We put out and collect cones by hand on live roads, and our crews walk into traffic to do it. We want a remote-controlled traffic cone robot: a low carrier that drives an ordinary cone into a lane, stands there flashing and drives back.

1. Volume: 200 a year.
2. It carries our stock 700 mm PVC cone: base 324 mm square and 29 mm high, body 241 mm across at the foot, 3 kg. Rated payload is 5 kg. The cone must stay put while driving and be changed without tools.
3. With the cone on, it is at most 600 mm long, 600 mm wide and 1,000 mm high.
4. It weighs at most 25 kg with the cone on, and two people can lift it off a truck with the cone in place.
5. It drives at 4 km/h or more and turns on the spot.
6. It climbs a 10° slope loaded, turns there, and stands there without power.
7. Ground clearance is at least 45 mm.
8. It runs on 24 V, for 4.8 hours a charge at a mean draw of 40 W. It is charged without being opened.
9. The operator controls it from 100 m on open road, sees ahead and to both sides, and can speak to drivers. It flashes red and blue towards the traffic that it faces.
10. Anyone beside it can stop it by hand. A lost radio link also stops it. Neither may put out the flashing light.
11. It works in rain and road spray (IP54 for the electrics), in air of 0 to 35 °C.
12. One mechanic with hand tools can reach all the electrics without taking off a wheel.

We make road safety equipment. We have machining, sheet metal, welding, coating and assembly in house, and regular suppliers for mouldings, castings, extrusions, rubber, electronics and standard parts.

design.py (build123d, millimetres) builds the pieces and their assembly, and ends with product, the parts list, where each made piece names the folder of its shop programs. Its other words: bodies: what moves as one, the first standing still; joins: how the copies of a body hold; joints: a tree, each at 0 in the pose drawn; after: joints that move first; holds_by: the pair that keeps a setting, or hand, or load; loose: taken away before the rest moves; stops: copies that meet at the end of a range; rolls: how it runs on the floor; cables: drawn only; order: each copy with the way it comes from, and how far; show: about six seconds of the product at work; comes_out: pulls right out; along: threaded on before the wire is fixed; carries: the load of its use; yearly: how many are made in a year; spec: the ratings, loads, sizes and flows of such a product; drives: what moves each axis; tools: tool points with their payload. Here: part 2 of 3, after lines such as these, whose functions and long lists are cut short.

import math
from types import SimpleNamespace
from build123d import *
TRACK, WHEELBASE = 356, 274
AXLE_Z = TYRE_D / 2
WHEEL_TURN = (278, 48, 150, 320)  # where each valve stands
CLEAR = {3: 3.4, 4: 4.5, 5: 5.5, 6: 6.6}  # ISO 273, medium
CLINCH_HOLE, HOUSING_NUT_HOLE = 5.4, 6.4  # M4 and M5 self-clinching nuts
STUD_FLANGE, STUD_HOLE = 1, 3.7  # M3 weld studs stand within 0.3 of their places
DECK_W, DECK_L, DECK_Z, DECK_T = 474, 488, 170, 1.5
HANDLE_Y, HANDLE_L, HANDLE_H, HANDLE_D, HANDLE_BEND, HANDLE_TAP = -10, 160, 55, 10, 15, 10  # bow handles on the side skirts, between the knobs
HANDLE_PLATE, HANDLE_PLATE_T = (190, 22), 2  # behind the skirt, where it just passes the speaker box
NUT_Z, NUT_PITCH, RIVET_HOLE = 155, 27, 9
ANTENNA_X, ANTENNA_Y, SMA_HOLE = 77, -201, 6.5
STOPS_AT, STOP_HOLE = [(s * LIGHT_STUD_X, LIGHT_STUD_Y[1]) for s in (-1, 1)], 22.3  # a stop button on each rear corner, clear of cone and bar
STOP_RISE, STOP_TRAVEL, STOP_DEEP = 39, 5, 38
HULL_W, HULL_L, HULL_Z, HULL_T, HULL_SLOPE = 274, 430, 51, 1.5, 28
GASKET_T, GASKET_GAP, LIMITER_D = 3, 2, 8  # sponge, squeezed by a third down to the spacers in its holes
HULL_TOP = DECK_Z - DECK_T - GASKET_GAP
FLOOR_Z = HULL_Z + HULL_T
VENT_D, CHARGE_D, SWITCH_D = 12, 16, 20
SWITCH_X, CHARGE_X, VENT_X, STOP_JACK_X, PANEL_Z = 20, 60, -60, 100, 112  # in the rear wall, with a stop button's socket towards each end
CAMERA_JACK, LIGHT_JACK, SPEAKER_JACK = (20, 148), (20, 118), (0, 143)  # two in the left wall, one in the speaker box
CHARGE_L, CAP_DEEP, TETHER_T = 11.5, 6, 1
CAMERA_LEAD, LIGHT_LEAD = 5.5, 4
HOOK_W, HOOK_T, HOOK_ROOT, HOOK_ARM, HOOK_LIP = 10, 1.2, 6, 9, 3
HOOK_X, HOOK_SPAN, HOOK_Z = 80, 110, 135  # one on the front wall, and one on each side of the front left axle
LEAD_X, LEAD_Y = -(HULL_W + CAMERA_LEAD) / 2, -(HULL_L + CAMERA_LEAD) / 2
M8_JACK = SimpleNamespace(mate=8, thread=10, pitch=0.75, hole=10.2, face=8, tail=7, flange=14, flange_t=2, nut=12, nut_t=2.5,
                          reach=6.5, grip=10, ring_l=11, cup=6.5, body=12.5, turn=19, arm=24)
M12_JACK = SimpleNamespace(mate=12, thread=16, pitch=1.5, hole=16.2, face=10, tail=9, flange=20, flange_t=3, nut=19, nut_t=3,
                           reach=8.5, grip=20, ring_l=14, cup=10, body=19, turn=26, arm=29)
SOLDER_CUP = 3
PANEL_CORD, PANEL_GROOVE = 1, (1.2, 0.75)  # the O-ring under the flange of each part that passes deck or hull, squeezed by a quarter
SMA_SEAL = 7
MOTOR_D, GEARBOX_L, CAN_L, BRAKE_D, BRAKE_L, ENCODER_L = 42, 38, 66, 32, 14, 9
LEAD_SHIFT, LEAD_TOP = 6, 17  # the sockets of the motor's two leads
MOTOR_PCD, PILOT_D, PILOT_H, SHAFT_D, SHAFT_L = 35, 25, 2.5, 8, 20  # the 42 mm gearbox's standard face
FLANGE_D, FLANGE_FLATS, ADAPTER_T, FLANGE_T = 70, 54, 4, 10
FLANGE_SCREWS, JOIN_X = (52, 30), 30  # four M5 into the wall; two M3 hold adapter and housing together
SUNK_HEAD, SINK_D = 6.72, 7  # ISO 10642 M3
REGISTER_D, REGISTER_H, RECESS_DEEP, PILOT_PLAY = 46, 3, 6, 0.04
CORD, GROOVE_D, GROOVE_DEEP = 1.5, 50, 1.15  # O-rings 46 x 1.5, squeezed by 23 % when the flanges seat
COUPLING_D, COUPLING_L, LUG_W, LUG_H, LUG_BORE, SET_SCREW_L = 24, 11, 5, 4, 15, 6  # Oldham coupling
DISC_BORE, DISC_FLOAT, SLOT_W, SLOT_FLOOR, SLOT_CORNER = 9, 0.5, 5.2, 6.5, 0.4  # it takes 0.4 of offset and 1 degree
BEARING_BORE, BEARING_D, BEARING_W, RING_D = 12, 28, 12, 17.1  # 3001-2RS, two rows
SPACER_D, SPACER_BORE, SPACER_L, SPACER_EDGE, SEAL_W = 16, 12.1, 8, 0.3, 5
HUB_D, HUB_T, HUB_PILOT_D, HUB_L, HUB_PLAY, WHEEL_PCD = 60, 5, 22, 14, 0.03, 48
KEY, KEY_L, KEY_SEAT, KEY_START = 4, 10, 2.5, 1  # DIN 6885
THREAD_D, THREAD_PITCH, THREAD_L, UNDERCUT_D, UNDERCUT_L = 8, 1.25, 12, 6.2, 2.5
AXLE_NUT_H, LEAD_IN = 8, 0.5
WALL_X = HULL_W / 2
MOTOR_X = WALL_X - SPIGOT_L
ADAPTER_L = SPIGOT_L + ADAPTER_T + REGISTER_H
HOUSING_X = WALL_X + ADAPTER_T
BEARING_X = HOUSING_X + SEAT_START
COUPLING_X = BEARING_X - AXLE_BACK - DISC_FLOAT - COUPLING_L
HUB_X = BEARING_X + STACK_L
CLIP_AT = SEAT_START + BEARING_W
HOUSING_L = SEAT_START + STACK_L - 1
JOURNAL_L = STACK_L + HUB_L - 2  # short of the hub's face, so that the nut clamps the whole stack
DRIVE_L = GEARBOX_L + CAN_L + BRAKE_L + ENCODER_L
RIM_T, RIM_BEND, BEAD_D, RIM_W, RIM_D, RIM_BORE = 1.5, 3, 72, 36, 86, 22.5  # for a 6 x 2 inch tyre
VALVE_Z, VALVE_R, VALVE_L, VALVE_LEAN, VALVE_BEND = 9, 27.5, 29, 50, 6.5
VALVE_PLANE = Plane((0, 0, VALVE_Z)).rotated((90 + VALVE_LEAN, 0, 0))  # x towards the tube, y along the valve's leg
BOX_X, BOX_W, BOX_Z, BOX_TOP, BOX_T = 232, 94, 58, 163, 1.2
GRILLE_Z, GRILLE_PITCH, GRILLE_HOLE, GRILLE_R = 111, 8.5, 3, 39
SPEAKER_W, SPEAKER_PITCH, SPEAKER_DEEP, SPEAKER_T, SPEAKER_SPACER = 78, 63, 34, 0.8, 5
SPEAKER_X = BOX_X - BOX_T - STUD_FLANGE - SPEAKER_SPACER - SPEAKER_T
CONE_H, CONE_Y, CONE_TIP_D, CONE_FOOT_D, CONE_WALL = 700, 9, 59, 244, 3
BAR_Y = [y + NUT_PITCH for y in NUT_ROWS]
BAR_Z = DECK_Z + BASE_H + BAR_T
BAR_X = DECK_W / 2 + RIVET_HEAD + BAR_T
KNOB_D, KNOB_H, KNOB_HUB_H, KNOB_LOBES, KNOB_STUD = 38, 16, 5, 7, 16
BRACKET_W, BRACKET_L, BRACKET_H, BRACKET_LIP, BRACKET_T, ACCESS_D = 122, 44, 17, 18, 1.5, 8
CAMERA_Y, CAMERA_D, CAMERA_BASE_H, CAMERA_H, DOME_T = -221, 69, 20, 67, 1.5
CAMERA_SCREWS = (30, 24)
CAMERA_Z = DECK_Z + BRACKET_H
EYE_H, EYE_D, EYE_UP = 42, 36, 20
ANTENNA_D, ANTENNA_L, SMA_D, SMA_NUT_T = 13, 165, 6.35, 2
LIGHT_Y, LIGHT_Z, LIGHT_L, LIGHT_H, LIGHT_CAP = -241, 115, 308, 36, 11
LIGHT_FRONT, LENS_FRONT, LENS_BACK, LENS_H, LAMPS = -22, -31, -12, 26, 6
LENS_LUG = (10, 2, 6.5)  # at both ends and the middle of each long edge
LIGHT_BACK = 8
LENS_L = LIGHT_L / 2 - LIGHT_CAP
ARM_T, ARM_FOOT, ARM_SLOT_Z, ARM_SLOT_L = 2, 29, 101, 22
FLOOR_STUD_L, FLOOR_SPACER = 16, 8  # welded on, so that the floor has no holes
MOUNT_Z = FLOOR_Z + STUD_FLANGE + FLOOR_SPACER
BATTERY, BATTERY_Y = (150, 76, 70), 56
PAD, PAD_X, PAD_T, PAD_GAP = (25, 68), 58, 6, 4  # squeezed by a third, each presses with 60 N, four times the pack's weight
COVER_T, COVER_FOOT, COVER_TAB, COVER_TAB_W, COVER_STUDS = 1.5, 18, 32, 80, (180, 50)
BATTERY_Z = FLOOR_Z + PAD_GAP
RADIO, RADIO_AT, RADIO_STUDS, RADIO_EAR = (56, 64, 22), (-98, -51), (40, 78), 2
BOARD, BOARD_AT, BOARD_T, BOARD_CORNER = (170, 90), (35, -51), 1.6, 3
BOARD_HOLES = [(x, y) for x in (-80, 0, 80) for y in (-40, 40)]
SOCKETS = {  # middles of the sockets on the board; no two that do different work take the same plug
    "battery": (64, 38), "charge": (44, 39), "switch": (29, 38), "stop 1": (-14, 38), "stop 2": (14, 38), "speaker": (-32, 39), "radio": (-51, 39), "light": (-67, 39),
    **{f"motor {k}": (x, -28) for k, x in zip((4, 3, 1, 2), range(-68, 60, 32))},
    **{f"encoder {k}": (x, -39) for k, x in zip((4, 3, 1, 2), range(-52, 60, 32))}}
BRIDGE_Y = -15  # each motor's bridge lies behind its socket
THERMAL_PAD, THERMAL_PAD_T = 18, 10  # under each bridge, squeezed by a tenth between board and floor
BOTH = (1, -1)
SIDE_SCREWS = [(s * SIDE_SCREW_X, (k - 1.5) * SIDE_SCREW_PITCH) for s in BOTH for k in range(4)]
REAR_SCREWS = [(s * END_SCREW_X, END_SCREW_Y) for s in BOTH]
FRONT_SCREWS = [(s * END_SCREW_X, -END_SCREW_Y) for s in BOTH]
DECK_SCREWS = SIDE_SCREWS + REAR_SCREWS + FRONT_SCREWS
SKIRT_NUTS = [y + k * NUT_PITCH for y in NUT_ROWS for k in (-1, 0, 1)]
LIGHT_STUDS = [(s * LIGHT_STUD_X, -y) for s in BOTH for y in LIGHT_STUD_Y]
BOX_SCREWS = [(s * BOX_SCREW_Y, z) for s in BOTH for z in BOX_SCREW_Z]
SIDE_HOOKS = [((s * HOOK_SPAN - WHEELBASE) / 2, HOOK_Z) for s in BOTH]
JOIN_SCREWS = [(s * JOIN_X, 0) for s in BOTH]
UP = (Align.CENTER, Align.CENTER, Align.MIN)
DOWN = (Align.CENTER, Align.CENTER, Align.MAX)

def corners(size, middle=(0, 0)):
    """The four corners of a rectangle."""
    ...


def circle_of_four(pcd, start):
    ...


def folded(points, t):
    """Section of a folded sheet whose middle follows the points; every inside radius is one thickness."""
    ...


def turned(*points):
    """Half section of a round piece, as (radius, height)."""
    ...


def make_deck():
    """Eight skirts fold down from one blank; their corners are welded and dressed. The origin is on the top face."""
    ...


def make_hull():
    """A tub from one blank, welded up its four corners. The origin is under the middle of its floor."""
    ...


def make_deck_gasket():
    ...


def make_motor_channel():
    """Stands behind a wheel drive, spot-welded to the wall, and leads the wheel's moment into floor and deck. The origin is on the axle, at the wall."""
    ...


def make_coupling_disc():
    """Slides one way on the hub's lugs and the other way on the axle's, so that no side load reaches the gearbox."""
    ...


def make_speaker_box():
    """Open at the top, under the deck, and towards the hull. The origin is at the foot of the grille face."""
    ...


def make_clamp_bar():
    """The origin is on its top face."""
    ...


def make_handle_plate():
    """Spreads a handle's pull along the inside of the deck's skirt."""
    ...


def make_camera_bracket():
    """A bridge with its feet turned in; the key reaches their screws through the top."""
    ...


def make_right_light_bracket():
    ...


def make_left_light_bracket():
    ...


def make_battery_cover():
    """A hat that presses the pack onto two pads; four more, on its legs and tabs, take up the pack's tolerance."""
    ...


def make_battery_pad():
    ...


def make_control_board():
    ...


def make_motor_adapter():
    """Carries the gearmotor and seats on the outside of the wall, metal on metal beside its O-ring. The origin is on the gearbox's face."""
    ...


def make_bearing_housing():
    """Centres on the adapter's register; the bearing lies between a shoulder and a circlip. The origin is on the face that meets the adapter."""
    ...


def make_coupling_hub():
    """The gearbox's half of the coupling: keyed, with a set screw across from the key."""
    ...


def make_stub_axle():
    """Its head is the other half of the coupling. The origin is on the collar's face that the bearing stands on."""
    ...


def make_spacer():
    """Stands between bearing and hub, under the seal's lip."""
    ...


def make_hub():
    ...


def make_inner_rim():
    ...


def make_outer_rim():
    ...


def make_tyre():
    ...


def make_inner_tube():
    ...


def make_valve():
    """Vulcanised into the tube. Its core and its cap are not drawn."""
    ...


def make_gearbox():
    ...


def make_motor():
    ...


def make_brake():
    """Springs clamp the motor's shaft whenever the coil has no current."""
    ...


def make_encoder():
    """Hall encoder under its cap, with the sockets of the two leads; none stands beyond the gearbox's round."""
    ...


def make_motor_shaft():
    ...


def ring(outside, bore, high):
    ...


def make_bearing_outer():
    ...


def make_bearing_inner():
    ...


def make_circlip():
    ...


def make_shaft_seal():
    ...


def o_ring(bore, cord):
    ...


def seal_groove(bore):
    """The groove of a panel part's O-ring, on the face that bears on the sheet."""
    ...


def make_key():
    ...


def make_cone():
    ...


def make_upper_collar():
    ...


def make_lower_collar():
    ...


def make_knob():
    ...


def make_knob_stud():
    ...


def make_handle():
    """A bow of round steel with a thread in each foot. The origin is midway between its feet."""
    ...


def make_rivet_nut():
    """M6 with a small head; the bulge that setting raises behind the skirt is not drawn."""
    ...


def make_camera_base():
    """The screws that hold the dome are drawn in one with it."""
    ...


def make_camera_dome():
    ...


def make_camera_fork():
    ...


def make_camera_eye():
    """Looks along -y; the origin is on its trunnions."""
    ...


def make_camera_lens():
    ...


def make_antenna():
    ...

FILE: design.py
def make_antenna_socket():
    """SMA bulkhead jack; its hexagon bears on the deck's underside."""
    with BuildPart() as socket:
        Cylinder(SMA_D / 2, 10, align=UP)
        with BuildSketch():
            RegularPolygon(5.5, 6, major_radius=False)
        extrude(amount=-2.5)
        extrude(seal_groove(SMA_SEAL), -PANEL_GROOVE[1], mode=Mode.SUBTRACT)
        Cylinder(2.2, 10, align=DOWN)
    return socket.part


def hex_nut(flats, bore, high):
    with BuildPart() as nut:
        with BuildSketch():
            RegularPolygon(flats / 2, 6, major_radius=False)
            Circle(bore / 2, mode=Mode.SUBTRACT)
        extrude(amount=high)
    return nut.part


def make_antenna_nut():
    return hex_nut(8, SMA_D, SMA_NUT_T)


def make_strobe_housing():
    with BuildPart() as housing:
        with BuildSketch(Plane.YZ):
            with Locations(((LIGHT_FRONT + LIGHT_BACK) / 2, 0)):
                RectangleRounded(LIGHT_BACK - LIGHT_FRONT, LIGHT_H, 4.5)
            with Locations((LENS_BACK, 0)):
                Rectangle(20, LENS_H, align=(Align.MAX, Align.CENTER), mode=Mode.SUBTRACT)
            with Locations(((LENS_BACK + LIGHT_BACK) / 2, 0)):
                RectangleRounded(LIGHT_BACK - LENS_BACK - 4, LIGHT_H - 4, 2.5, mode=Mode.SUBTRACT)
        extrude(amount=LENS_L, both=True)
    return housing.part


def make_strobe_cap():
    """The origin is on its outer face."""
    with BuildPart() as cap:
        with BuildSketch(Plane.XY) as side:
            with Locations((0, (LIGHT_FRONT - 4 + LIGHT_BACK) / 2)):
                Rectangle(LIGHT_H, LIGHT_BACK - LIGHT_FRONT + 4)
            chamfer(side.vertices().group_by(Axis.Y)[0], 6)
            fillet(side.vertices().group_by(Axis.Y)[-1], 4.5)
        extrude(amount=-LIGHT_CAP)
        chamfer(cap.edges().group_by(Axis.Z)[-1], 1)
        Cylinder(2.5, LIGHT_CAP - 1, align=DOWN, mode=Mode.SUBTRACT)
        with Locations((0, LIGHT_FRONT + 2)):  # the cap's own screw in its recess, drawn in one with it
            Cylinder(2.5, 1.5, align=DOWN, mode=Mode.SUBTRACT)
            with Locations((0, 0, -1.5)):
                Cone(2, 1.5, 1.3, align=UP)
            with PolarLocations(0, 2, angular_range=180):
                Box(2, 0.5, 1, align=DOWN, mode=Mode.SUBTRACT)
    return cap.part


def make_strobe_lens():
    """Faces +z, with a collimator moulded in over each lamp."""
    high = LENS_BACK - LENS_FRONT
    with BuildPart() as lens:
        Box(LENS_L, LENS_H, high, align=UP)
        chamfer(lens.edges().group_by(Axis.Z)[-1], 2.5)
        with Locations((0, 0, LENS_BACK - LIGHT_FRONT)):
            with GridLocations((LENS_L - LENS_LUG[0]) / 2, LENS_H + LENS_LUG[1], 3, 2):
                Box(*LENS_LUG, align=UP)
        Box(LENS_L - 3, LENS_H - 3, high - 6, align=UP, mode=Mode.SUBTRACT)
        with GridLocations((LENS_L - 8) / LAMPS, 0, LAMPS, 1):
            with Locations((0, 0, high)):
                Cone(5, 10, 3.5, align=DOWN, mode=Mode.SUBTRACT)
            with Locations((0, 0, high - 3.5)):
                Cone(4, 2, 2.5, align=UP)
    return lens.part


def make_strobe_lamps():
    """Six LEDs in reflector cups on their strip."""
    with BuildPart() as lamps:
        Box(LENS_L - 4, LENS_H - 4, 1.6, align=UP)
        with GridLocations((LENS_L - 8) / LAMPS, 0, LAMPS, 1):
            Cone(5, 10.5, 12, align=UP)
            with Locations((0, 0, 3)):
                Cone(4, 9.5, 9, align=UP, mode=Mode.SUBTRACT)
                Cylinder(2.5, 2.5, align=UP)
    return lamps.part


# ---------------------------------------------------------------- bought: electrics

def make_battery():
    with BuildPart() as battery:
        Box(*BATTERY, align=UP)
        fillet(battery.edges(), 4)
    return battery.part


def make_thermal_pad():
    """Leads a motor bridge's heat from the board's underside into the hull's floor."""
    with BuildPart() as pad:
        Box(THERMAL_PAD, THERMAL_PAD, THERMAL_PAD_T, align=UP)
    return pad.part


def make_radio():
    w, long, high = RADIO
    with BuildPart() as radio:
        Box(*RADIO, align=UP)
        fillet(radio.edges().filter_by(Axis.Z), 3)
        with BuildSketch():
            RectangleRounded(w, RADIO_STUDS[1] + 10, 3)
            with Locations(*corners(RADIO_STUDS)):
                Circle(STUD_HOLE / 2, mode=Mode.SUBTRACT)
        extrude(amount=RADIO_EAR)
        with Locations((0, 0, high)):
            with GridLocations(0, 5, 1, 6):  # cooling grooves
                Box(w, 2.5, 3, align=DOWN, mode=Mode.SUBTRACT)
            with Locations((-18, -24), (0, -24)):  # SMA jacks
                Cylinder(SMA_D / 2, 8, align=UP)
            with Locations((18, -24), (0, 24)):  # sockets for camera and board
                Box(14, 7, 8, align=UP)
    return radio.part


def make_speaker():
    a, b, tray = SPEAKER_W / 2 - 4, 28, 20
    with BuildPart() as speaker:
        revolve(turned((0, -SPEAKER_DEEP), (25, -SPEAKER_DEEP), (25, -tray), (b, -tray), (a + 1, 0), (a + 1, SPEAKER_T), (a, SPEAKER_T), (b - 1, 1 - tray), (0, 1 - tray)), Axis.Z)
        with PolarLocations((a + b) / 2, 4):
            with Locations((0, 0, -tray / 2)):
                Box(12, 30, tray / 2, mode=Mode.SUBTRACT)
        with BuildSketch():
            RectangleRounded(SPEAKER_W, SPEAKER_W, 8)
            Circle(a, mode=Mode.SUBTRACT)
            with Locations(*corners((SPEAKER_PITCH, SPEAKER_PITCH))):
                Circle(STUD_HOLE / 2, mode=Mode.SUBTRACT)
        extrude(amount=SPEAKER_T)
        with Locations((-3, b + 1, -tray), (3, b + 1, -tray)):  # solder tags
            Box(2.4, 10, 0.8, align=DOWN)
    return speaker.part


def make_speaker_cone():
    a, t = SPEAKER_W / 2 - 4, SPEAKER_T
    line = [(a + 2, t), (a - 1, t), (a - 4, t + 2), (a - 7, t), (10, -16), (6, -13.5), (0, -12.5)]
    with BuildPart() as cone:
        revolve(turned(*line, *[(r, z + 0.5) for r, z in reversed(line)]), Axis.Z)
    return cone.part


def weld_stud(length):
    with BuildPart() as stud:
        Cylinder(2.25, STUD_FLANGE, align=UP)
        Cylinder(1.5, length, align=UP)
    return stud.part


def jack_socket(size):
    """Its flange bears on the inside of the wall; insert and contacts are drawn plain."""
    with BuildPart() as socket:
        with Locations((0, 0, size.face)):
            Cylinder(size.thread / 2, size.face + size.tail, align=DOWN)
            chamfer(socket.edges().group_by(Axis.Z)[-1], 0.4)
            Cylinder(size.mate / 2, size.reach + 0.5, align=DOWN, mode=Mode.SUBTRACT)
        Cylinder(size.flange / 2, size.flange_t, align=DOWN)
        extrude(seal_groove(size.thread), -PANEL_GROOVE[1], mode=Mode.SUBTRACT)
        with Locations((0, 0, -size.tail)):
            with PolarLocations(size.mate / 4, 4, 45):
                Cylinder(0.7, SOLDER_CUP, align=DOWN)
    return socket.part


def jack_nut(size):
    return hex_nut(size.nut, size.thread, size.nut_t)


def plug_body(size):
    """The origin is on the front of its ring; the lead leaves along x."""
    r = size.body / 2
    with BuildPart() as body:
        with Locations((0, 0, 0.4)):
            Cylinder(size.cup / 2, size.ring_l, align=UP)
        with Locations((0, 0, size.ring_l)):
            Cylinder(r, size.turn + r - size.ring_l, align=UP)
        fillet(body.edges().group_by(Axis.Z)[-1], r / 2)
        with Locations(Location((0, 0, size.turn), (0, 90, 0))):
            Cylinder(r - 0.8, size.arm, align=UP)
    return body.part


def plug_ring(size):
    """Turns on the plug's body and screws into the socket; its knurl is not drawn."""
    with BuildPart() as part:
        Cylinder(size.mate / 2, size.ring_l, align=UP)
        chamfer(part.edges().group_by(Axis.Z)[0], 0.3)
        with Locations((0, 0, size.reach)):
            Cylinder(size.grip / 2, size.ring_l - size.reach, align=UP)
        Hole(size.cup / 2 + 0.05)
    return part.part


def make_cable_clip():
    """The leads are pressed in past its lip, and lie between its arm and the wall. The origin is on the wall, under its screw."""
    t, arm, neck = HOOK_T, CAMERA_LEAD + HOOK_T / 2, HOOK_ROOT + HOOK_ARM + HOOK_LIP
    with BuildPart() as clip:
        section = folded([(-HOOK_W / 2, t / 2), (HOOK_ROOT, t / 2), (HOOK_ROOT, arm), (neck - HOOK_LIP, arm), (neck, arm - HOOK_LIP), (neck + HOOK_LIP, arm)], t)
        extrude(Plane.XZ * section, HOOK_W / 2, both=True)
        Cylinder(CLEAR[4] / 2, t, align=UP, mode=Mode.SUBTRACT)
    return clip.part


def make_vent_nut():
    return hex_nut(18, VENT_D, 5)


def make_vent():
    """A membrane under its cap lets the shut hull breathe."""
    with BuildPart() as vent:
        with BuildSketch():
            RegularPolygon(8.5, 6, major_radius=False)
        extrude(amount=3)
        Cylinder(8, 7, align=UP)
        fillet(vent.edges().group_by(Axis.Z)[-1], 1.5)
        Cylinder(VENT_D / 2, 7, align=DOWN)
        extrude(seal_groove(VENT_D), PANEL_GROOVE[1], mode=Mode.SUBTRACT)
        Cylinder(3.5, 7, align=DOWN, mode=Mode.SUBTRACT)
    return vent.part


def make_stop_body():
    """Its two contacts are sealed in, with their lead."""
    with BuildPart() as body:
        Cylinder(29.5 / 2, 11, align=UP)
        fillet(body.edges().group_by(Axis.Z)[-1], 1.2)
        Cylinder(22 / 2, 13, align=DOWN)
        Cylinder(20 / 2, STOP_DEEP - 5, align=DOWN)
        Cylinder(4, STOP_DEEP, align=DOWN)
        with Locations((0, 0, 10 - STOP_TRAVEL)):
            Cylinder(9.1, 11, align=UP, mode=Mode.SUBTRACT)
    return body.part


def make_stop_head():
    with BuildPart() as head:
        with Locations((0, 0, STOP_RISE)):
            Cylinder(40 / 2, 19, align=DOWN)
        fillet(head.edges().group_by(Axis.Z)[-1], 9.5)
        fillet(head.edges().group_by(Axis.Z)[0], 1.5)
        with Locations((0, 0, 10)):
            Cylinder(9, 11, align=UP)
    return head.part


def make_stop_nut():
    with BuildPart() as nut:
        Cylinder(29 / 2, 6, align=UP)
        with PolarLocations(29 / 2, 12):
            Hole(1.5)
        Hole(22 / 2)
    return nut.part


def make_charge_nut():
    return hex_nut(19, CHARGE_D, 3)


def make_main_switch():
    with BuildPart() as switch:
        Cylinder(11.5, 2, align=UP)
        fillet(switch.edges().group_by(Axis.Z)[-1], 1)
        Cylinder(SWITCH_D / 2, 14, align=DOWN)
        extrude(seal_groove(SWITCH_D), PANEL_GROOVE[1], mode=Mode.SUBTRACT)
        with BuildSketch(Plane.XZ):  # sprung wings behind the panel
            Polygon((-10.6, -HULL_T), (-9.8, -12), (9.8, -12), (10.6, -HULL_T), align=None)
        extrude(amount=2.5, both=True)
        with Locations(Location((0, 0, 1), (12, 0, 0))):  # rocker
            Cylinder(8, 3, align=UP)
        with Locations((0, 3.5, -14), (0, -3.5, -14)):
            Box(4.8, 0.8, 8, align=DOWN)
    return switch.part


def make_charge_socket():
    """GX16; its flange bears on the inside of the wall."""
    r = CHARGE_D / 2
    with BuildPart() as socket:
        revolve(turned((0, -7.5), (r, -7.5), (r, -2.5), (r + 2, -2.5), (r + 2, 0), (r, 0), (r, CHARGE_L), (6.6, CHARGE_L), (6.6, 1), (0, 1)), Axis.Z)
        extrude(seal_groove(CHARGE_D), -PANEL_GROOVE[1], mode=Mode.SUBTRACT)
        with Locations((3.8, 0, -12), (-3.8, 0, -12)):
            Cylinder(1, 21.5, align=UP)
        with Locations((0, 6.6, 1)):  # way for the plug's key
            Box(2.2, 1.2, 11, align=UP, mode=Mode.SUBTRACT)
    return socket.part


def make_charge_cap():
    """Its bore is 0.4 under the socket's thread; a tab peels it off. The origin is on its rim."""
    with BuildPart() as cap:
        Cylinder(10, CAP_DEEP + 2, align=UP)
        fillet(cap.edges().group_by(Axis.Z)[-1], 1.5)
        with BuildSketch(Plane.XY.offset(CAP_DEEP)):
            SlotCenterPoint((0, 9), (0, 18), 12)
        extrude(amount=2)
        Cylinder(7.8, CAP_DEEP, align=UP, mode=Mode.SUBTRACT)
    return cap.part


def make_cap_tether():
    """The eye of the cap's strap, clamped under the socket's nut."""
    with BuildPart() as eye:
        with BuildSketch():
            Circle(11)
            Rectangle(15, 5, align=(Align.MIN, Align.CENTER))
            Circle(8, mode=Mode.SUBTRACT)
        extrude(amount=TETHER_T)
    return eye.part


# ---------------------------------------------------------------- standard fasteners

def screw(d, length, head_d, head_h, key, domed=False):
    with BuildPart() as part:
        Cylinder(head_d / 2, head_h, align=UP)
        fillet(part.edges().group_by(Axis.Z)[-1], head_h * (0.8 if domed else 0.1))
        Cylinder(d / 2, length, align=DOWN)
        chamfer(part.edges().group_by(Axis.Z)[0], 0.12 * d)
        with BuildSketch(Plane.XY.offset(head_h)):
            RegularPolygon(key / 2, 6, major_radius=False)
        extrude(amount=-0.55 * head_h, mode=Mode.SUBTRACT)
    return part.part


def cap_screw(d, length):
    """ISO 4762."""
    return screw(d, length, {3: 5.5, 4: 7, 5: 8.5}[d], d, {3: 2.5, 4: 3, 5: 4}[d])


def button_screw(d, length):
    """ISO 7380."""
    return screw(d, length, 1.9 * d, 0.55 * d, {3: 2, 4: 2.5, 5: 3}[d], domed=True)


def make_adapter_screw():
    """ISO 10642 M3 x 10."""
    head = SUNK_HEAD / 2
    with BuildPart() as part:
        revolve(turned((0, 0), (head, 0), (1.5, 1.5 - head), (1.5, -9.7), (1.2, -10), (0, -10)), Axis.Z)
        with BuildSketch():
            RegularPolygon(1, 6, major_radius=False)
        extrude(amount=-1.1, mode=Mode.SUBTRACT)
    return part.part


def make_set_screw():
    """ISO 4026 M4."""
    with BuildPart() as part:
        Cylinder(2, SET_SCREW_L, align=DOWN)
        chamfer(part.edges().group_by(Axis.Z)[0], 0.48)
        with BuildSketch():
            RegularPolygon(1, 6, major_radius=False)
        extrude(amount=-2.3, mode=Mode.SUBTRACT)
    return part.part


def lock_nut(d):
    """ISO 10511."""
    flats, hexagon, high = {3: (5.5, 2.4, 4), 4: (7, 3.2, 5)}[d]
    with BuildPart() as nut:
        with BuildSketch():
            RegularPolygon(flats / 2, 6, major_radius=False)
        extrude(amount=hexagon)
        Cylinder(0.47 * flats, high, align=UP)
        Hole(d / 2)
    return nut.part


def make_axle_nut():
    """DIN 6923; the teeth under its flange, which lock it, are not drawn."""
    with BuildPart() as nut:
        with BuildSketch():
            RegularPolygon(13 / 2, 6, major_radius=False)
        extrude(amount=AXLE_NUT_H)
        revolve(turned((0, 0), (8.95, 0), (8.95, 1.2), (6.4, 2.3), (0, 2.3)), Axis.Z)
        Hole(THREAD_D / 2)
    return nut.part


def make_clinch_nut():
    with BuildPart() as nut:
        revolve(turned((2, -0.9), (CLINCH_HOLE / 2, -0.9), (CLINCH_HOLE / 2, 0), (3.95, 0), (3.95, 2), (2, 2)), Axis.Z)
    return nut.part


def blind_nut(d, hole, head):
    with BuildPart() as nut:
        r, barrel = d / 2, hole / 2 - 0.1
        revolve(turned((r, -0.9), (hole / 2, -0.9), (hole / 2, 0), (head / 2, 0), (head / 2, 2), (barrel, 2), (barrel, 9.6), (0, 9.6), (0, 8), (r, 8)), Axis.Z)
    return nut.part


def clinch_stud(d, length):
    with BuildPart() as stud:
        Cylinder(d / 2, length, align=UP)
        chamfer(stud.edges().group_by(Axis.Z)[-1], 0.12 * d)
    return stud.part


# ---------------------------------------------------------------- places

X, Y, Z = Vector(1, 0, 0), Vector(0, 1, 0), Vector(0, 0, 1)


def facing(point, way, x_dir=None):
    """A place whose z axis points that way."""
    return Plane(point, x_dir=x_dir or (Y if abs(way.X) else X), z_dir=way).location


WHEELS = {"front right": (1, -1), "rear right": (1, 1), "front left": (-1, -1), "rear left": (-1, 1)}
AXLES = [facing((0, end * WHEELBASE / 2, AXLE_Z), X * side, Y * side) for side, end in WHEELS.values()]
TURNED = [axle * Rot(0, 0, turn) for axle, turn in zip(AXLES, WHEEL_TURN)]
KNOBS = {f"{end} {hand} knob": (side, y) for end, y in zip(("front", "rear"), BAR_Y) for hand, side in (("right", 1), ("left", -1))}
KNOB_AT = [facing((side * BAR_X, y, NUT_Z), X * side) * Rot(0, 0, 12) for side, y in KNOBS.values()]
CAMERA_AT = Pos(0, CAMERA_Y, CAMERA_Z)
EYE_AT = CAMERA_AT * Pos(0, 0, EYE_H) * Rot(-EYE_UP, 0, 0)
LENS_AT = [facing((side * LENS_L / 2, LIGHT_Y + LENS_BACK, LIGHT_Z), -Y) for side in (-1, 1)]
CAP_AT = [facing((side * LIGHT_L / 2, LIGHT_Y, LIGHT_Z), X * side, -Z * side) for side in BOTH]
SPEAKER_AT = facing((SPEAKER_X, 0, GRILLE_Z), X)
SPEAKER_STUDS = [SPEAKER_AT * Pos(*p) for p in corners((SPEAKER_PITCH, SPEAKER_PITCH))]
JACKS = [  # speaker, strobe, left and right stop button: each kind on a wall of its own, which only its own leads reach
    facing((WALL_X - HULL_T, *SPEAKER_JACK), X, -Z), facing((HULL_T - WALL_X, *LIGHT_JACK), -X, -Y), *[facing((s * STOP_JACK_X, HULL_L / 2 - HULL_T, PANEL_Z), Y, X * s) for s in (-1, 1)]]
CAMERA_JACK_AT = facing((HULL_T - WALL_X, *CAMERA_JACK), -X, -Y)
PLUGS = [p * Pos(0, 0, M8_JACK.face - M8_JACK.reach) for p in JACKS]
CAMERA_PLUG_AT = CAMERA_JACK_AT * Pos(0, 0, M12_JACK.face - M12_JACK.reach)
CABLE_CLIPS = [*[facing((-WALL_X, *p), -X, Z) for p in SIDE_HOOKS], facing((HOOK_X, -HULL_L / 2, HOOK_Z), -Y, Z)]
WALL_NUTS = [*[facing((WALL_X - HULL_T, *p), -X) for p in BOX_SCREWS], *[p * Pos(0, 0, -HULL_T) * Rot(180, 0, 0) for p in CABLE_CLIPS]]
SET_SCREW_AT = Pos(0.01 - SHAFT_D / 2 - SET_SCREW_L, 0, COUPLING_X + COUPLING_L / 2) * Rot(0, -90, 0)
STOP_PLACES = [Pos(*p, DECK_Z) for p in STOPS_AT]
HANDLE_AT = [facing((s * DECK_W / 2, HANDLE_Y, NUT_Z), X * s) for s in BOTH]
CHARGE_PLACE = facing((CHARGE_X, HULL_L / 2 - HULL_T, PANEL_Z), Y)
SWITCH_PLACE = facing((SWITCH_X, HULL_L / 2, PANEL_Z), Y)
SMA_PLACES = [Pos(s * ANTENNA_X, ANTENNA_Y, DECK_Z - DECK_T) for s in BOTH]
SEAL_INSIDE, SEAL_OUTSIDE = (Pos(0, 0, s * PANEL_GROOVE[1] / 2) for s in (-1, 1))
VENT_PLACE = facing((VENT_X, HULL_L / 2, PANEL_Z), Y)
FLOOR_STUDS = [  # each with the thickness that it clamps: six under the board, four under the radio, four under the battery's cover
    *[((BOARD_AT[0] + x, BOARD_AT[1] + y), BOARD_T) for x, y in BOARD_HOLES],
    *[(p, RADIO_EAR) for p in corners(RADIO_STUDS, RADIO_AT)], *[(p, COVER_T) for p in corners(COVER_STUDS, (0, BATTERY_Y))]]
PAD_MIDDLE = Vector(0, BATTERY_Y, BATTERY_Z + BATTERY[2] - 5 - PAD[0] / 2)
PADS = [*[Pos(s * PAD_X, BATTERY_Y, FLOOR_Z) for s in BOTH],
        *[facing(PAD_MIDDLE + way * s * (size / 2 + PAD_GAP), -way * s, Z) for way, size in zip((X, Y), BATTERY) for s in BOTH]]
UNDER_BRIDGES = [Pos(BOARD_AT[0] + SOCKETS[f"motor {k}"][0], BOARD_AT[1] + BRIDGE_Y, FLOOR_Z) for k in (1, 2, 3, 4)]
FLIP = Rot(180, 0, 0)

if __name__ == "__main__":
    bar, channel, adapter, housing = make_clamp_bar(), make_motor_channel(), make_motor_adapter(), make_bearing_housing()
    axle, spacer, hub, inner_rim, outer_rim = make_stub_axle(), make_spacer(), make_hub(), make_inner_rim(), make_outer_rim()
    tyre, tube, valve, key, circlip, seal = make_tyre(), make_inner_tube(), make_valve(), make_key(), make_circlip(), make_shaft_seal()
    gearbox, motor, encoder, shaft = make_gearbox(), make_motor(), make_encoder(), make_motor_shaft()
    outer_ring, inner_ring, axle_nut = make_bearing_outer(), make_bearing_inner(), make_axle_nut()
    knob, knob_stud, rivet_nut, clinch_nut = make_knob(), make_knob_stud(), make_rivet_nut(), make_clinch_nut()
    stop_body, stop_head, stop_nut, handle, handle_plate = make_stop_body(), make_stop_head(), make_stop_nut(), make_handle(), make_handle_plate()
    antenna, antenna_socket, antenna_nut = make_antenna(), make_antenna_socket(), make_antenna_nut()
    strobe_cap, lens, lamps = make_strobe_cap(), make_strobe_lens(), make_strobe_lamps()
    brake, coupling, disc, set_screw, adapter_screw = make_brake(), make_coupling_hub(), make_coupling_disc(), make_set_screw(), make_adapter_screw()
    flange_ring, socket_ring, antenna_ring = o_ring(REGISTER_D, CORD), o_ring(M8_JACK.thread, PANEL_CORD), o_ring(SMA_SEAL, PANEL_CORD)
    socket, socket_nut, plug, ring_of_plug = jack_socket(M8_JACK), jack_nut(M8_JACK), plug_body(M8_JACK), plug_ring(M8_JACK)
    wall_nut, housing_nut, cable_clip = blind_nut(4, CLINCH_HOLE, 7.9), blind_nut(5, HOUSING_NUT_HOLE, 8.7), make_cable_clip()
    pad, thermal_pad, limiter = make_battery_pad(), make_thermal_pad(), ring(LIMITER_D, 4.3, GASKET_GAP)
    speaker_stud, speaker_spacer, floor_stud, floor_spacer = weld_stud(12), ring(6, 3.2, SPEAKER_SPACER), weld_stud(FLOOR_STUD_L), ring(6, 3.2, FLOOR_SPACER)
    m3x8, m4x6, m4x8, m4x10, m4x20 = button_screw(3, 8), button_screw(4, 6), button_screw(4, 8), button_screw(4, 10), button_screw(4, 20)
    m5x8, m5x10, m5x20, nut3, nut4, stud4 = button_screw(5, 8), button_screw(5, 10), cap_screw(5, 20), lock_nut(3), lock_nut(4), clinch_stud(4, 10)
    assembly = Compound(children=[
        Location((0, 0, HULL_Z)) * make_hull(),  # Hull-1
        Location((0, 0, DECK_Z)) * make_deck(),  # Deck-1
        Location((0, 0, HULL_TOP - (GASKET_T - GASKET_GAP) / 2)) * make_deck_gasket(),  # Deck gasket-1
        *[Pos(x, y, HULL_TOP) * limiter for x, y in DECK_SCREWS],  # Deck spacer
        *[Pos(x, y, HULL_TOP - HULL_T) * FLIP * clinch_nut for x, y in DECK_SCREWS],  # Flange nut
        *[Pos(x, y, DECK_Z) * m4x8 for x, y in SIDE_SCREWS + REAR_SCREWS],  # Deck screw
        *[a * Pos(0, 0, WALL_X - HULL_T) * channel for a in AXLES],  # Motor channel
        *[a * Pos(*p, WALL_X - HULL_T) * FLIP * housing_nut for a in AXLES for p in corners(FLANGE_SCREWS)],  # Housing nut
        *[a * Pos(0, 0, MOTOR_X) * gearbox for a in AXLES],  # Gearbox
        *[a * Pos(0, 0, MOTOR_X) * motor for a in AXLES],  # Motor
        *[a * Pos(0, 0, MOTOR_X) * brake for a in AXLES],  # Brake
        *[a * Pos(0, 0, MOTOR_X) * encoder for a in AXLES],  # Encoder
        *[a * Pos(0, 0, MOTOR_X) * shaft for a in TURNED],  # Motor shaft
        *[a * Pos(0, 0, COUPLING_X) * coupling for a in TURNED],  # Coupling hub
        *[a * SET_SCREW_AT * set_screw for a in TURNED],  # Set screw
        *[a * Pos(0, 0, COUPLING_X + COUPLING_L + DISC_FLOAT / 2) * disc for a in TURNED],  # Coupling disc
        *[a * Pos(0, 0, MOTOR_X) * adapter for a in AXLES],  # Motor adapter
        *[a * Pos(*p, MOTOR_X + ADAPTER_L) * m4x20 for a in AXLES for p in circle_of_four(MOTOR_PCD, 45)],  # Motor screw
        *[a * Pos(0, 0, x + GROOVE_DEEP / 2) * flange_ring for a in AXLES for x in (WALL_X, HOUSING_X)],  # Flange O-ring
        *[a * Pos(0, 0, HOUSING_X) * housing for a in AXLES],  # Bearing housing
        *[a * Pos(*p, WALL_X + (SINK_D - SUNK_HEAD) / 2) * FLIP * adapter_screw for a in AXLES for p in JOIN_SCREWS],  # Adapter screw
        *[a * Pos(*p, HOUSING_X + FLANGE_T) * m5x20 for a in AXLES for p in corners(FLANGE_SCREWS)],  # Housing screw
        *[a * Pos(0, 0, BEARING_X) * outer_ring for a in AXLES],  # Bearing outer ring
        *[a * Pos(0, 0, BEARING_X) * inner_ring for a in TURNED],  # Bearing inner ring
        *[a * Pos(0, 0, BEARING_X + BEARING_W) * spacer for a in TURNED],  # Spacer
        *[a * Pos(0, 0, HOUSING_X + CLIP_AT) * circlip for a in AXLES],  # Circlip
        *[a * Pos(0, 0, HOUSING_X + HOUSING_L - SEAL_W) * seal for a in AXLES],  # Shaft seal
        *[a * Pos(0, 0, BEARING_X) * axle for a in TURNED],  # Stub axle
        *[a * Pos(BEARING_BORE / 2 - KEY_SEAT, 0, HUB_X + KEY_START + KEY_L / 2) * key for a in TURNED],  # Key
        *[a * Pos(0, 0, HUB_X) * hub for a in TURNED],  # Hub
        *[a * Pos(0, 0, TRACK / 2) * FLIP * inner_rim for a in TURNED],  # Inner rim
        *[a * Pos(0, 0, TRACK / 2) * outer_rim for a in TURNED],  # Outer rim
        *[a * Pos(0, 0, TRACK / 2) * tyre for a in TURNED],  # Tyre
        *[a * Pos(0, 0, TRACK / 2) * tube for a in TURNED],  # Inner tube
        *[a * Pos(0, 0, TRACK / 2) * valve for a in TURNED],  # Valve

        *[a * Pos(*p, TRACK / 2 + RIM_T) * m5x8 for a in TURNED for p in circle_of_four(WHEEL_PCD, 45)],  # Rim screw
        *[a * Pos(*p, TRACK / 2 + RIM_T) * clinch_nut for a in TURNED for p in circle_of_four(WHEEL_PCD, 0)],  # Rim nut
        *[a * Pos(*p, TRACK / 2 - RIM_T) * FLIP * m4x6 for a in TURNED for p in circle_of_four(WHEEL_PCD, 0)],  # Rim tie screw
        *[a * Pos(0, 0, HUB_X + HUB_L) * axle_nut for a in TURNED],  # Axle nut
        Location((BOX_X, 0, BOX_Z)) * make_speaker_box(),  # Speaker box-1
        *[p * wall_nut for p in WALL_NUTS],  # Wall nut
        *[facing((WALL_X + BOX_T, *p), X) * m4x8 for p in BOX_SCREWS],  # Box screw
        *[p * cable_clip for p in CABLE_CLIPS],  # Cable clip
        *[p * Pos(0, 0, HOOK_T) * m4x8 for p in CABLE_CLIPS],  # Clip screw
        SPEAKER_AT * make_speaker(),  # Speaker-1
        SPEAKER_AT * make_speaker_cone(),  # Speaker cone-1
        *[p * Pos(0, 0, BOX_X - BOX_T - SPEAKER_X) * FLIP * speaker_stud for p in SPEAKER_STUDS],  # Speaker stud
        *[p * Pos(0, 0, SPEAKER_T) * speaker_spacer for p in SPEAKER_STUDS],  # Speaker spacer
        *[p * FLIP * nut3 for p in SPEAKER_STUDS],  # Speaker nut
        *[Pos(*p, FLOOR_Z) * floor_stud for p, _ in FLOOR_STUDS],  # Floor stud
        *[Pos(*p, FLOOR_Z + STUD_FLANGE) * floor_spacer for p, _ in FLOOR_STUDS],  # Floor spacer
        *[Pos(*p, MOUNT_Z + t) * nut3 for p, t in FLOOR_STUDS],  # Floor nut
        *[p * thermal_pad for p in UNDER_BRIDGES],  # Thermal pad
        Location((*BOARD_AT, MOUNT_Z)) * make_control_board(),  # Control board-1
        Location((*RADIO_AT, MOUNT_Z)) * make_radio(),  # Radio-1
        *[p * pad for p in PADS],  # Battery pad
        Location((0, BATTERY_Y, BATTERY_Z)) * make_battery(),  # Battery-1
        Location((0, BATTERY_Y, MOUNT_Z)) * make_battery_cover(),  # Battery cover-1
        *[p * socket for p in JACKS],  # Panel socket
        *[p * SEAL_INSIDE * socket_ring for p in JACKS],  # Panel socket O-ring
        *[p * Pos(0, 0, HULL_T) * socket_nut for p in JACKS],  # Panel socket nut
        *[p * plug for p in PLUGS],  # Plug body
        *[p * ring_of_plug for p in PLUGS],  # Plug ring
        CAMERA_JACK_AT * jack_socket(M12_JACK),  # Camera socket-1
        CAMERA_JACK_AT * SEAL_INSIDE * o_ring(M12_JACK.thread, PANEL_CORD),  # Camera socket O-ring-1
        CAMERA_JACK_AT * Pos(0, 0, HULL_T) * jack_nut(M12_JACK),  # Camera socket nut-1
        CAMERA_PLUG_AT * plug_body(M12_JACK),  # Camera plug body-1
        CAMERA_PLUG_AT * plug_ring(M12_JACK),  # Camera plug ring-1
        SWITCH_PLACE * make_main_switch(),  # Main switch-1
        SWITCH_PLACE * SEAL_OUTSIDE * o_ring(SWITCH_D, PANEL_CORD),  # Main switch O-ring-1
        CHARGE_PLACE * make_charge_socket(),  # Charge socket-1
        CHARGE_PLACE * SEAL_INSIDE * o_ring(CHARGE_D, PANEL_CORD),  # Charge socket O-ring-1
        CHARGE_PLACE * Pos(0, 0, HULL_T) * make_cap_tether(),  # Cap tether-1
        CHARGE_PLACE * Pos(0, 0, HULL_T + TETHER_T) * make_charge_nut(),  # Charge socket nut-1
        CHARGE_PLACE * Pos(0, 0, CHARGE_L - CAP_DEEP) * make_charge_cap(),  # Charge cap-1
        VENT_PLACE * make_vent(),  # Vent-1
        VENT_PLACE * SEAL_OUTSIDE * o_ring(VENT_D, PANEL_CORD),  # Vent O-ring-1
        VENT_PLACE * Pos(0, 0, -HULL_T) * FLIP * make_vent_nut(),  # Vent nut-1
        *[p * stop_body for p in STOP_PLACES],  # Stop button body
        *[p * stop_head for p in STOP_PLACES],  # Stop button head
        *[p * Pos(0, 0, -DECK_T) * FLIP * stop_nut for p in STOP_PLACES],  # Stop button nut
        *[p * handle for p in HANDLE_AT],  # Handle
        *[p * Pos(0, 0, -DECK_T) * FLIP * handle_plate for p in HANDLE_AT],  # Handle plate
        *[p * Pos(s * HANDLE_L / 2, 0, -DECK_T - HANDLE_PLATE_T) * FLIP * m5x10 for p in HANDLE_AT for s in BOTH],  # Handle screw
        Location((LIGHT_L / 2, LIGHT_Y, LIGHT_Z)) * make_right_light_bracket(),  # Right light bracket-1
        Location((-LIGHT_L / 2, LIGHT_Y, LIGHT_Z)) * make_left_light_bracket(),  # Left light bracket-1
        *[Pos(*p, DECK_Z) * FLIP * stud4 for p in LIGHT_STUDS],  # Light stud
        *[Pos(*p, DECK_Z - DECK_T - ARM_T) * FLIP * nut4 for p in LIGHT_STUDS],  # Light nut
        Location((0, LIGHT_Y, LIGHT_Z)) * make_strobe_housing(),  # Strobe housing-1
        *[p * strobe_cap for p in CAP_AT],  # Strobe cap
        LENS_AT[0] * lens,  # Red lens-1
        LENS_AT[1] * lens,  # Blue lens-1
        *[p * lamps for p in LENS_AT],  # Strobe LED strip
        *[p * Pos(0, 0, ARM_T) * m5x10 for p in CAP_AT],  # Strobe screw
        Location((0, CAMERA_Y, DECK_Z)) * make_camera_bracket(),  # Camera bracket-1
        *[Pos(*p, DECK_Z + BRACKET_T) * m4x10 for p in FRONT_SCREWS],  # Bracket screw
        CAMERA_AT * make_camera_base(),  # Camera base-1
        CAMERA_AT * make_camera_dome(),  # Camera dome-1
        CAMERA_AT * make_camera_fork(),  # Camera fork-1
        EYE_AT * make_camera_eye(),  # Camera eye-1
        EYE_AT * make_camera_lens(),  # Camera lens-1
        *[CAMERA_AT * Pos(*p, -BRACKET_T) * FLIP * m3x8 for p in corners(CAMERA_SCREWS)],  # Camera screw
        *[p * antenna_socket for p in SMA_PLACES],  # Antenna socket
        *[p * SEAL_INSIDE * antenna_ring for p in SMA_PLACES],  # Antenna socket O-ring
        *[Pos(s * ANTENNA_X, ANTENNA_Y, DECK_Z) * antenna_nut for s in BOTH],  # Antenna nut
        *[Pos(s * ANTENNA_X, ANTENNA_Y, DECK_Z + SMA_NUT_T) * antenna for s in BOTH],  # Antenna
        Location((0, CONE_Y, DECK_Z)) * make_cone(),  # Cone-1
        Location((0, CONE_Y, DECK_Z)) * make_upper_collar(),  # Upper collar-1
        Location((0, CONE_Y, DECK_Z)) * make_lower_collar(),  # Lower collar-1
        *[facing((s * DECK_W / 2, y, NUT_Z), X * s) * rivet_nut for s in BOTH for y in SKIRT_NUTS],  # Rivet nut
        *[Pos(0, y, BAR_Z) * bar for y in BAR_Y],  # Clamp bar
        *[p * knob for p in KNOB_AT],  # Knob
        *[p * knob_stud for p in KNOB_AT],  # Knob stud
    ])


# ---------------------------------------------------------------- the product

def copies(name, count, first=1):
    return [f"{name}-{k}" for k in range(first, first + count)]


def of_wheel(k, name, count=1):
    """The copies of a piece that belong to wheel k."""
    return copies(name, count, (k - 1) * count + 1)


def made(folder, material, finish, **more):
    return {"folder": folder, "material": material, "finish": finish, **more}


def unit(name, material, finish, grams, **more):
    return {"bought": name, "material": material, "finish": finish, "grams": grams, **more}


def thread(d, pitch, start, end, male=False, at=(0, 0)):
    return {"male": male, "d": d, "pitch": pitch, "from": [*at, start], "to": [*at, end]}


def jack_threads(size):
    return [thread(size.thread, size.pitch, 0, size.face, True), thread(size.mate, 1, size.face, size.face - size.reach - 0.5)]


def put(what, way=None, travel=None, **more):
    step = {"put": [what] if isinstance(what, str) else what, **more}
    return {**step, "from": list(way), "travel": travel} if way else step


def cable(d, finish, *points):
    """A lead along the straight runs between the points, bent round each corner at a radius of 3.3 diameters."""
    points = [Vector(p) for p in points]
    ways = [(b - a).normalized() for a, b in zip(points, points[1:])]
    through = [(points[0], ways[0])]
    for corner, before, after in zip(points[1:], ways, ways[1:]):
        lead = 3.3 * d * math.tan(math.radians(before.get_angle(after) / 2))
        through += [(corner - before * lead, before), (corner + after * lead, after)]
    through.append((points[-1], ways[-1]))
    return {"d": d, "finish": finish, "through": [["frame", [round(v, 2) for v in p], [round(v, 3) for v in way]] for p, way in through]}


def to_board(socket, high):
    """The last two points of a lead that comes down into its socket."""
    x, y = (a + b for a, b in zip(BOARD_AT, SOCKETS[socket]))
    return (x, y, high), (x, y, MOUNT_Z + BOARD_T)


def from_motor(k, shift, high):
    side, end = list(WHEELS.values())[k - 1]
    x, y = side * (MOTOR_X - DRIVE_L + ENCODER_L / 2), end * WHEELBASE / 2 + shift * LEAD_SHIFT
    return (x, y, AXLE_Z + LEAD_TOP), (x, y, high)


def from_jack(place, size, run):
    """The first two points of the lead that is soldered to a wall socket."""
    return [(place * Pos(0, 0, -size.tail - SOLDER_CUP - s)).position for s in (0, run)]


def to_plug(place, size, run):
    """The last two points of the lead that ends in an angled plug."""
    return [(place * Pos(size.arm + s, 0, size.turn)).position for s in (run, 0)]


def past_wheel(z):
    """The two points of a lead's straight run through the clips beside the front left wheel."""
    (rear, _), (front, _) = SIDE_HOOKS
    return (LEAD_X, front - 0.7 * HOOK_W, z), (LEAD_X, rear + HOOK_W, z)


def to_radio(x, y, high):
    x, y = RADIO_AT[0] + x, RADIO_AT[1] + y
    return (x, y, high), (x, y, MOUNT_Z + RADIO[2] + 8)


def from_antenna(side, high):
    return (side * ANTENNA_X, ANTENNA_Y, DECK_Z - DECK_T - 10), (side * ANTENNA_X, ANTENNA_Y, high)


def radial(k):
    """The way in which the key and the valve of wheel k point."""
    return Plane(TURNED[k - 1]).x_dir


def sealed(piece, way, travel, k=1):
    """A panel part takes its O-ring before it goes into the sheet."""
    name = f"{piece.lower()} {k}"
    return [{"group": name, "steps": [put(f"{piece}-{k}"), put(f"{piece} O-ring-{k}", -way, travel)]}, put(f"@{name}", way, travel)]


def drive_steps(k, side):
    """Each drive is built and run on the bench, then slid into the hull from outside and held by four screws."""
    out = X * side
    return [
        {"group": f"drive {k}", "steps": [
            put([f"{piece}-{k}" for piece in ("Gearbox", "Motor", "Brake", "Encoder", "Motor shaft")]),
            put(f"Coupling hub-{k}", out, 25), put(f"Set screw-{k}", -radial(k), 15),
            put(f"Motor adapter-{k}", out, 30), put(of_wheel(k, "Motor screw", 4), out, 25),
            put(f"Flange O-ring-{2 * k}", out, 15), put(f"Coupling disc-{k}", out, 15),
            {"group": f"wheel bearing {k}", "steps": [
                put(f"Stub axle-{k}"), put([f"Bearing outer ring-{k}", f"Bearing inner ring-{k}"], out, 50), put(f"Bearing housing-{k}", -out, 35),
                put(f"Circlip-{k}", out, 40), put(f"Shaft seal-{k}", out, 40), put(f"Spacer-{k}", out, 40), put(f"Key-{k}", radial(k), 15)]},
            put(f"@wheel bearing {k}", out, 20), put(of_wheel(k, "Adapter screw", 2), -out, 15), put(f"Flange O-ring-{2 * k - 1}", -out, 140)]},
        put(f"@drive {k}", out, 145), put(of_wheel(k, "Housing screw", 4), out, 60)]


def wheel_steps(k, side):
    """The valve is hooked through the outer rim before tube and tyre are pushed home; the tie screws are set before the tyre gets air."""
    out, valve = X * side, Plane(TURNED[k - 1] * Pos(0, 0, TRACK / 2) * VALVE_PLANE.location)
    hook = {"at": list(valve.from_local_coords((VALVE_R + VALVE_BEND, VALVE_BEND))), "axis": list(valve.z_dir), "angle": 90}
    return [
        {"group": f"wheel {k}", "steps": [
            put(f"Outer rim-{k}"), put(of_wheel(k, "Rim nut", 4), out, 25), put(f"Valve-{k}", radial(k), 35, turn=hook),
            put([f"Tyre-{k}", f"Inner tube-{k}"], -out, 60), put(f"Inner rim-{k}", -out, 40), put(of_wheel(k, "Rim tie screw", 4), -out, 35),
            put(f"Hub-{k}", -out, 45), put(of_wheel(k, "Rim screw", 4), out, 45)]},
        put(f"@wheel {k}", out, 80), put(f"Axle nut-{k}", out, 35)]


WHITE, BLACK = "#e4e6ea powder paint", "black powder paint"
GEARMOTOR = "planetary gear motor 42 mm, 24 V, 50 W, 32:1, 140 rpm, 2.7 N m, 3 A, keyed shaft, spring-applied brake 0.06 N m, Hall encoder"
BEARING = "double-row angular contact ball bearing 3001-2RS, 12 x 28 x 12"
TYRE = "pneumatic tyre 6 x 2 with inner tube, 160 x 55, 40 kg at 2 bar"
CONE = "traffic cone 700 mm, PVC, with two reflective collars"
CAMERA = "pan and tilt dome camera with two servo motors, 12 V 3 W, IP65"
STROBE = "LED strobe light bar 308 mm, red and blue, 12 V 12 W, IP65"
SPEAKER = "weatherproof loudspeaker 78 x 78 x 34, 8 ohm, 10 W"
KNOB = "star knob 38, M6x16 stud"
STOP = "emergency stop button 22 mm, 40 mm head, twist release, 2 NC, 3 A, sealed back with lead, IP67"
SMA = "SMA bulkhead jack 1/4-36 with nut and O-ring, IP67, on RG316 lead"
M8_SOCKET, M8_PLUG = "sealed M8 panel socket with nut, A-coded, 4 contacts, 30 V, 3 A, IP67", "angled M8 plug, A-coded, 4 pins, 30 V, 3 A, IP67"
M12_SOCKET, M12_PLUG = "sealed M12 panel socket with nut, A-coded, 8 contacts, 30 V, 2 A, IP67", "angled M12 plug, A-coded, 8 pins, 30 V, 2 A, IP67"
CAP = "push-on rubber cap for GX16, with pull tab, strap and eye"
CHARGE = "charging socket GX16, 2 pins, 7 A, with nut and O-ring"
VENT = "membrane vent plug M12 x 1.5, nylon, IP67, with locknut"
SMA_PITCH = 0.706
NUMBERED = list(enumerate(WHEELS.items(), 1))
WHEEL_RPM = 140

product = {
    "name": "Remote-controlled traffic cone robot",
    "yearly": 200,
    "pieces": {
        "Hull": made("hull", "steel DC01", WHITE),
        "Deck": made("deck", "steel DC01", WHITE),
        "Deck gasket": made("deck_gasket", "foam", "black foam"),  # closed-cell EPDM sponge
        "Motor channel": made("motor_channel", "steel DC01", WHITE),
        "Speaker box": made("speaker_box", "steel DC01", WHITE),
        "Clamp bar": made("clamp_bar", "mild steel S235", WHITE),
        "Handle plate": made("handle_plate", "mild steel S235", WHITE),
        "Camera bracket": made("camera_bracket", "mild steel S235", WHITE),
        "Right light bracket": made("right_light_bracket", "mild steel S235", BLACK),
        "Left light bracket": made("left_light_bracket", "mild steel S235", BLACK),
        "Battery cover": made("battery_cover", "galvanised steel DX51D", "zinc steel"),
        "Battery pad": made("battery_pad", "foam", "black foam"),
        "Control board": made("control_board", "FR4", "green"),
        "Motor adapter": made("motor_adapter", "aluminium 6061-T6", "black anodised aluminium"),
        "Bearing housing": made("bearing_housing", "aluminium 6061-T6", "black anodised aluminium", threads=[thread(3, 0.5, 0, FLANGE_T, at=p) for p in JOIN_SCREWS]),
        "Coupling hub": made("coupling_hub", "free-cutting steel 11SMnPb30", "zinc steel"),
        "Coupling disc": made("coupling_disc", "phosphor bronze", "bronze"),  # half-hard sheet; its slots are packed with lithium grease
        "Stub axle": made("stub_axle", "alloy steel 42CrMo4", "zinc steel", threads=[thread(THREAD_D, THREAD_PITCH, JOURNAL_L + THREAD_L, JOURNAL_L + UNDERCUT_L, True)]),
        "Spacer": made("spacer", "stainless steel 303", "stainless steel"),
        "Hub": made("hub", "free-cutting steel 11SMnPb30", "black zinc steel"),
        "Inner rim": made("inner_rim", "steel DC01", BLACK),
        "Outer rim": made("outer_rim", "steel DC01", BLACK),
        "Gearbox": unit(GEARMOTOR, "steel", "steel", 280, threads=[thread(4, 0.7, 0, -8, at=p) for p in circle_of_four(MOTOR_PCD, 45)]),
        "Motor": unit(GEARMOTOR, "zinc steel", "grey zinc steel", 335),
        "Brake": unit(GEARMOTOR, "steel", "zinc steel", 60),
        "Encoder": unit(GEARMOTOR, "pa6", "black plastic", 10),
        "Motor shaft": unit(GEARMOTOR, "steel C45", "steel", 12),
        "Bearing outer ring": unit(BEARING, "bearing steel 100Cr6", "steel", 22),
        "Bearing inner ring": unit(BEARING, "bearing steel 100Cr6", "steel", 10),
        "Flange O-ring": {"bought": "ORING 46x1.5"},
        **{f"{name} O-ring": {"bought": f"ORING {bore}x{PANEL_CORD}"} for name, bore in (
            ("Antenna socket", SMA_SEAL), ("Panel socket", M8_JACK.thread), ("Camera socket", M12_JACK.thread), ("Charge socket", CHARGE_D), ("Main switch", SWITCH_D), ("Vent", VENT_D))},
        "Circlip": unit("bore circlip DIN 472 28 x 1.2, groove 29.4 x 1.3", "spring steel", "blackened spring steel", 1.8),
        "Shaft seal": unit("rotary shaft seal 16 x 28 x 5, type A, nbr", "rubber NBR", "black rubber", 4),
        "Key": unit("round-ended parallel key 4 x 4 x 10, DIN 6885", "steel C45", "bright steel", 1.15),
        "Tyre": unit(TYRE, "rubber", "black rubber", 240),
        "Inner tube": unit(TYRE, "butyl rubber", "black rubber", 55),
        "Valve": unit(TYRE, "brass", "brass", 8),
        "Cone": unit(CONE, "PVC", "#fa3c08 plastic", 2960),
        "Upper collar": unit(CONE, "reflective film", "#dcd6e0 plastic", 15),
        "Lower collar": unit(CONE, "reflective film", "#dcd6e0 plastic", 25),
        "Knob": unit(KNOB, "pa6", "black plastic", 12),
        "Knob stud": unit(KNOB, "zinc steel", "zinc steel", 8, threads=[thread(6, 1, 0, -KNOB_STUD, True)]),
        "Rivet nut": unit("rivet nut M6 with small head, steel, for a hole of 9", "zinc steel", "zinc steel", 3.4, threads=[thread(6, 1, -7.4, -13.9)]),
        "Handle": unit("bow handle, round steel 10, 160 between its M5 threads, 55 high", "steel", BLACK, 149,
                       threads=[thread(5, 0.8, 0, HANDLE_TAP, at=(s * HANDLE_L / 2, 0)) for s in BOTH]),
        "Camera base": unit(CAMERA, "ASA", "black plastic", 70, threads=[thread(3, 0.5, 0, 7, at=p) for p in corners(CAMERA_SCREWS)]),
        "Camera dome": unit(CAMERA, "PC", "clear", 18),
        "Camera fork": unit(CAMERA, "ABS", "#2c2c2e plastic", 30),
        "Camera eye": unit(CAMERA, "ABS", "#2c2c2e plastic", 24),
        "Camera lens": unit(CAMERA, "glass", "#0a1020 plastic", 1),
        "Antenna": unit("whip antenna 2.4 GHz, 5 dBi, SMA", "TPE on brass", "black plastic", 18, threads=[thread(SMA_D, SMA_PITCH, 0, 8)]),
        "Antenna socket": unit(SMA, "brass", "brass", 4, threads=[thread(SMA_D, SMA_PITCH, 0, 10, True)]),
        "Antenna nut": unit(SMA, "brass", "nickel", 0.5, threads=[thread(SMA_D, SMA_PITCH, 0, SMA_NUT_T)]),
        "Strobe housing": unit(STROBE, "aluminium 6063-T6", "#26262b paint", 230),
        "Strobe cap": unit(STROBE, "aluminium A380", "black paint", 32, threads=[thread(5, 0.8, 0, 1 - LIGHT_CAP)]),
        "Red lens": unit(STROBE, "PC", "#ff3048 translucent plastic", 32),
        "Blue lens": unit(STROBE, "PC", "#1430ff translucent plastic", 32),
        "Strobe LED strip": unit(STROBE, "aluminium", "white paint", 18),
        "Battery": unit("lithium-ion battery pack 24 V 10 Ah, 7S4P 18650, with 30 A protection board and thermistor, XT60 lead", "lithium cells", "blue plastic", 1500),
        "Radio": unit("radio unit 2.4 GHz for control, sound and video, 12 V 4 W", "aluminium", "dark grey paint", 95),
        "Thermal pad": unit("silicone thermal gap pad 18 x 18 x 10, 3 W/mK, 30 Shore 00, insulating, self-adhesive", "silicone", "grey rubber", 9),
        "Speaker": unit(SPEAKER, "zinc steel", "zinc steel", 175),
        "Speaker cone": unit(SPEAKER, "PP", "black plastic", 3),
        "Speaker stud": unit("weld stud M3 x 12, ISO 13918 PT, steel 4.8, copper plated", "mild steel S235", "copper plated steel", 0.7, threads=[thread(3, 0.5, 2, 12, True)]),
        "Speaker spacer": unit("aluminium round spacer M3 x 5, plain, outside 6", "aluminium", "aluminium", 0.3),
        "Floor stud": unit("weld stud M3 x 16, ISO 13918 PT, steel 4.8, copper plated", "mild steel S235", "copper plated steel", 0.9, threads=[thread(3, 0.5, 2, FLOOR_STUD_L, True)]),
        "Floor spacer": unit("aluminium round spacer M3 x 8, plain, outside 6", "aluminium", "aluminium", 0.4),
        "Deck spacer": unit("aluminium round spacer M4 x 2, plain, outside 8", "aluminium", "aluminium", 0.2),
        "Vent": unit(VENT, "pa6", "black plastic", 2, threads=[thread(12, 1.5, 0, -7, True)]),
        "Vent nut": unit(VENT, "pa6", "black plastic", 1, threads=[thread(12, 1.5, 0, 5)]),
        "Panel socket": unit(M8_SOCKET, "brass, nickel plated", "nickel", 5.8, threads=jack_threads(M8_JACK)),
        "Panel socket nut": unit(M8_SOCKET, "brass, nickel plated", "nickel", 1, threads=[thread(M8_JACK.thread, M8_JACK.pitch, 0, M8_JACK.nut_t)]),
        "Plug body": unit(M8_PLUG, "pa66", "black plastic", 3.3),
        "Plug ring": unit(M8_PLUG, "brass, nickel plated", "nickel", 2.7, threads=[thread(M8_JACK.mate, 1, 0, M8_JACK.reach, True)]),
        "Camera socket": unit(M12_SOCKET, "brass, nickel plated", "nickel", 20.2, threads=jack_threads(M12_JACK)),
        "Camera socket nut": unit(M12_SOCKET, "brass, nickel plated", "nickel", 2.8, threads=[thread(M12_JACK.thread, M12_JACK.pitch, 0, M12_JACK.nut_t)]),
        "Camera plug body": unit(M12_PLUG, "pa66", "black plastic", 9.4),
        "Camera plug ring": unit(M12_PLUG, "brass, nickel plated", "nickel", 13.5, threads=[thread(M12_JACK.mate, 1, 0, M12_JACK.reach, True)]),
        "Cable clip": unit("screw-on push-in cable clip for leads to 5.5 mm, 10 wide, M4, black UV-stabilised nylon", "pa66", "black plastic", 0.4, flexible=True),
        "Main switch": unit("round rocker switch, hole 20, on-off, 10 A 250 V, IP65", "pa6", "black plastic", 6),
        "Charge socket": unit(CHARGE, "zinc alloy, nickel plated", "nickel", 12, threads=[thread(16, 1, 0, CHARGE_L, True)]),
        "Charge cap": unit(CAP, "rubber", "black rubber", 2),
        "Cap tether": unit(CAP, "rubber", "black rubber", 0.3),
        "Charge socket nut": unit(CHARGE, "brass, nickel plated", "nickel", 2, threads=[thread(16, 1, 0, 3)]),
        "Stop button body": unit(STOP, "pa6", "yellow plastic", 30, threads=[thread(22, 1.5, -0.5, -13, True)]),
        "Stop button head": unit(STOP, "pa6", "red plastic", 14),
        "Stop button nut": unit(STOP, "pa6", "grey plastic", 2, threads=[thread(22, 1.5, 0, 6)]),
        "Flange nut": {"bought": "CLINCH M4"},
        "Wall nut": unit("self-clinching blind nut M4, steel, for a hole of 5.4", "zinc steel", "zinc steel", 1.3, threads=[thread(4, 0.7, -0.9, 6.2)]),  # its serrated ring and groove are not drawn
        "Housing nut": unit("self-clinching blind nut M5, steel, for a hole of 6.4", "zinc steel", "zinc steel", 1.6, threads=[thread(5, 0.8, -0.9, 6.2)]),  # likewise
        "Rim nut": {"bought": "CLINCH M4", "finish": "black zinc steel"},
        "Light stud": {"bought": "STUD M4x10"},
        # Screws go in with medium thread locker: M3 at 0.4 N m, M4 at 2, M5 at 4; the axle nuts at 20
        # The clips' screws bear on nylon and take 0.3 N m; the camera's go in dry, since thread locker cracks its ASA base
        "Deck screw": {"bought": "ISO7380 M4x8", "finish": "zinc steel"},
        "Box screw": {"bought": "ISO7380 M4x8", "finish": "zinc steel"},
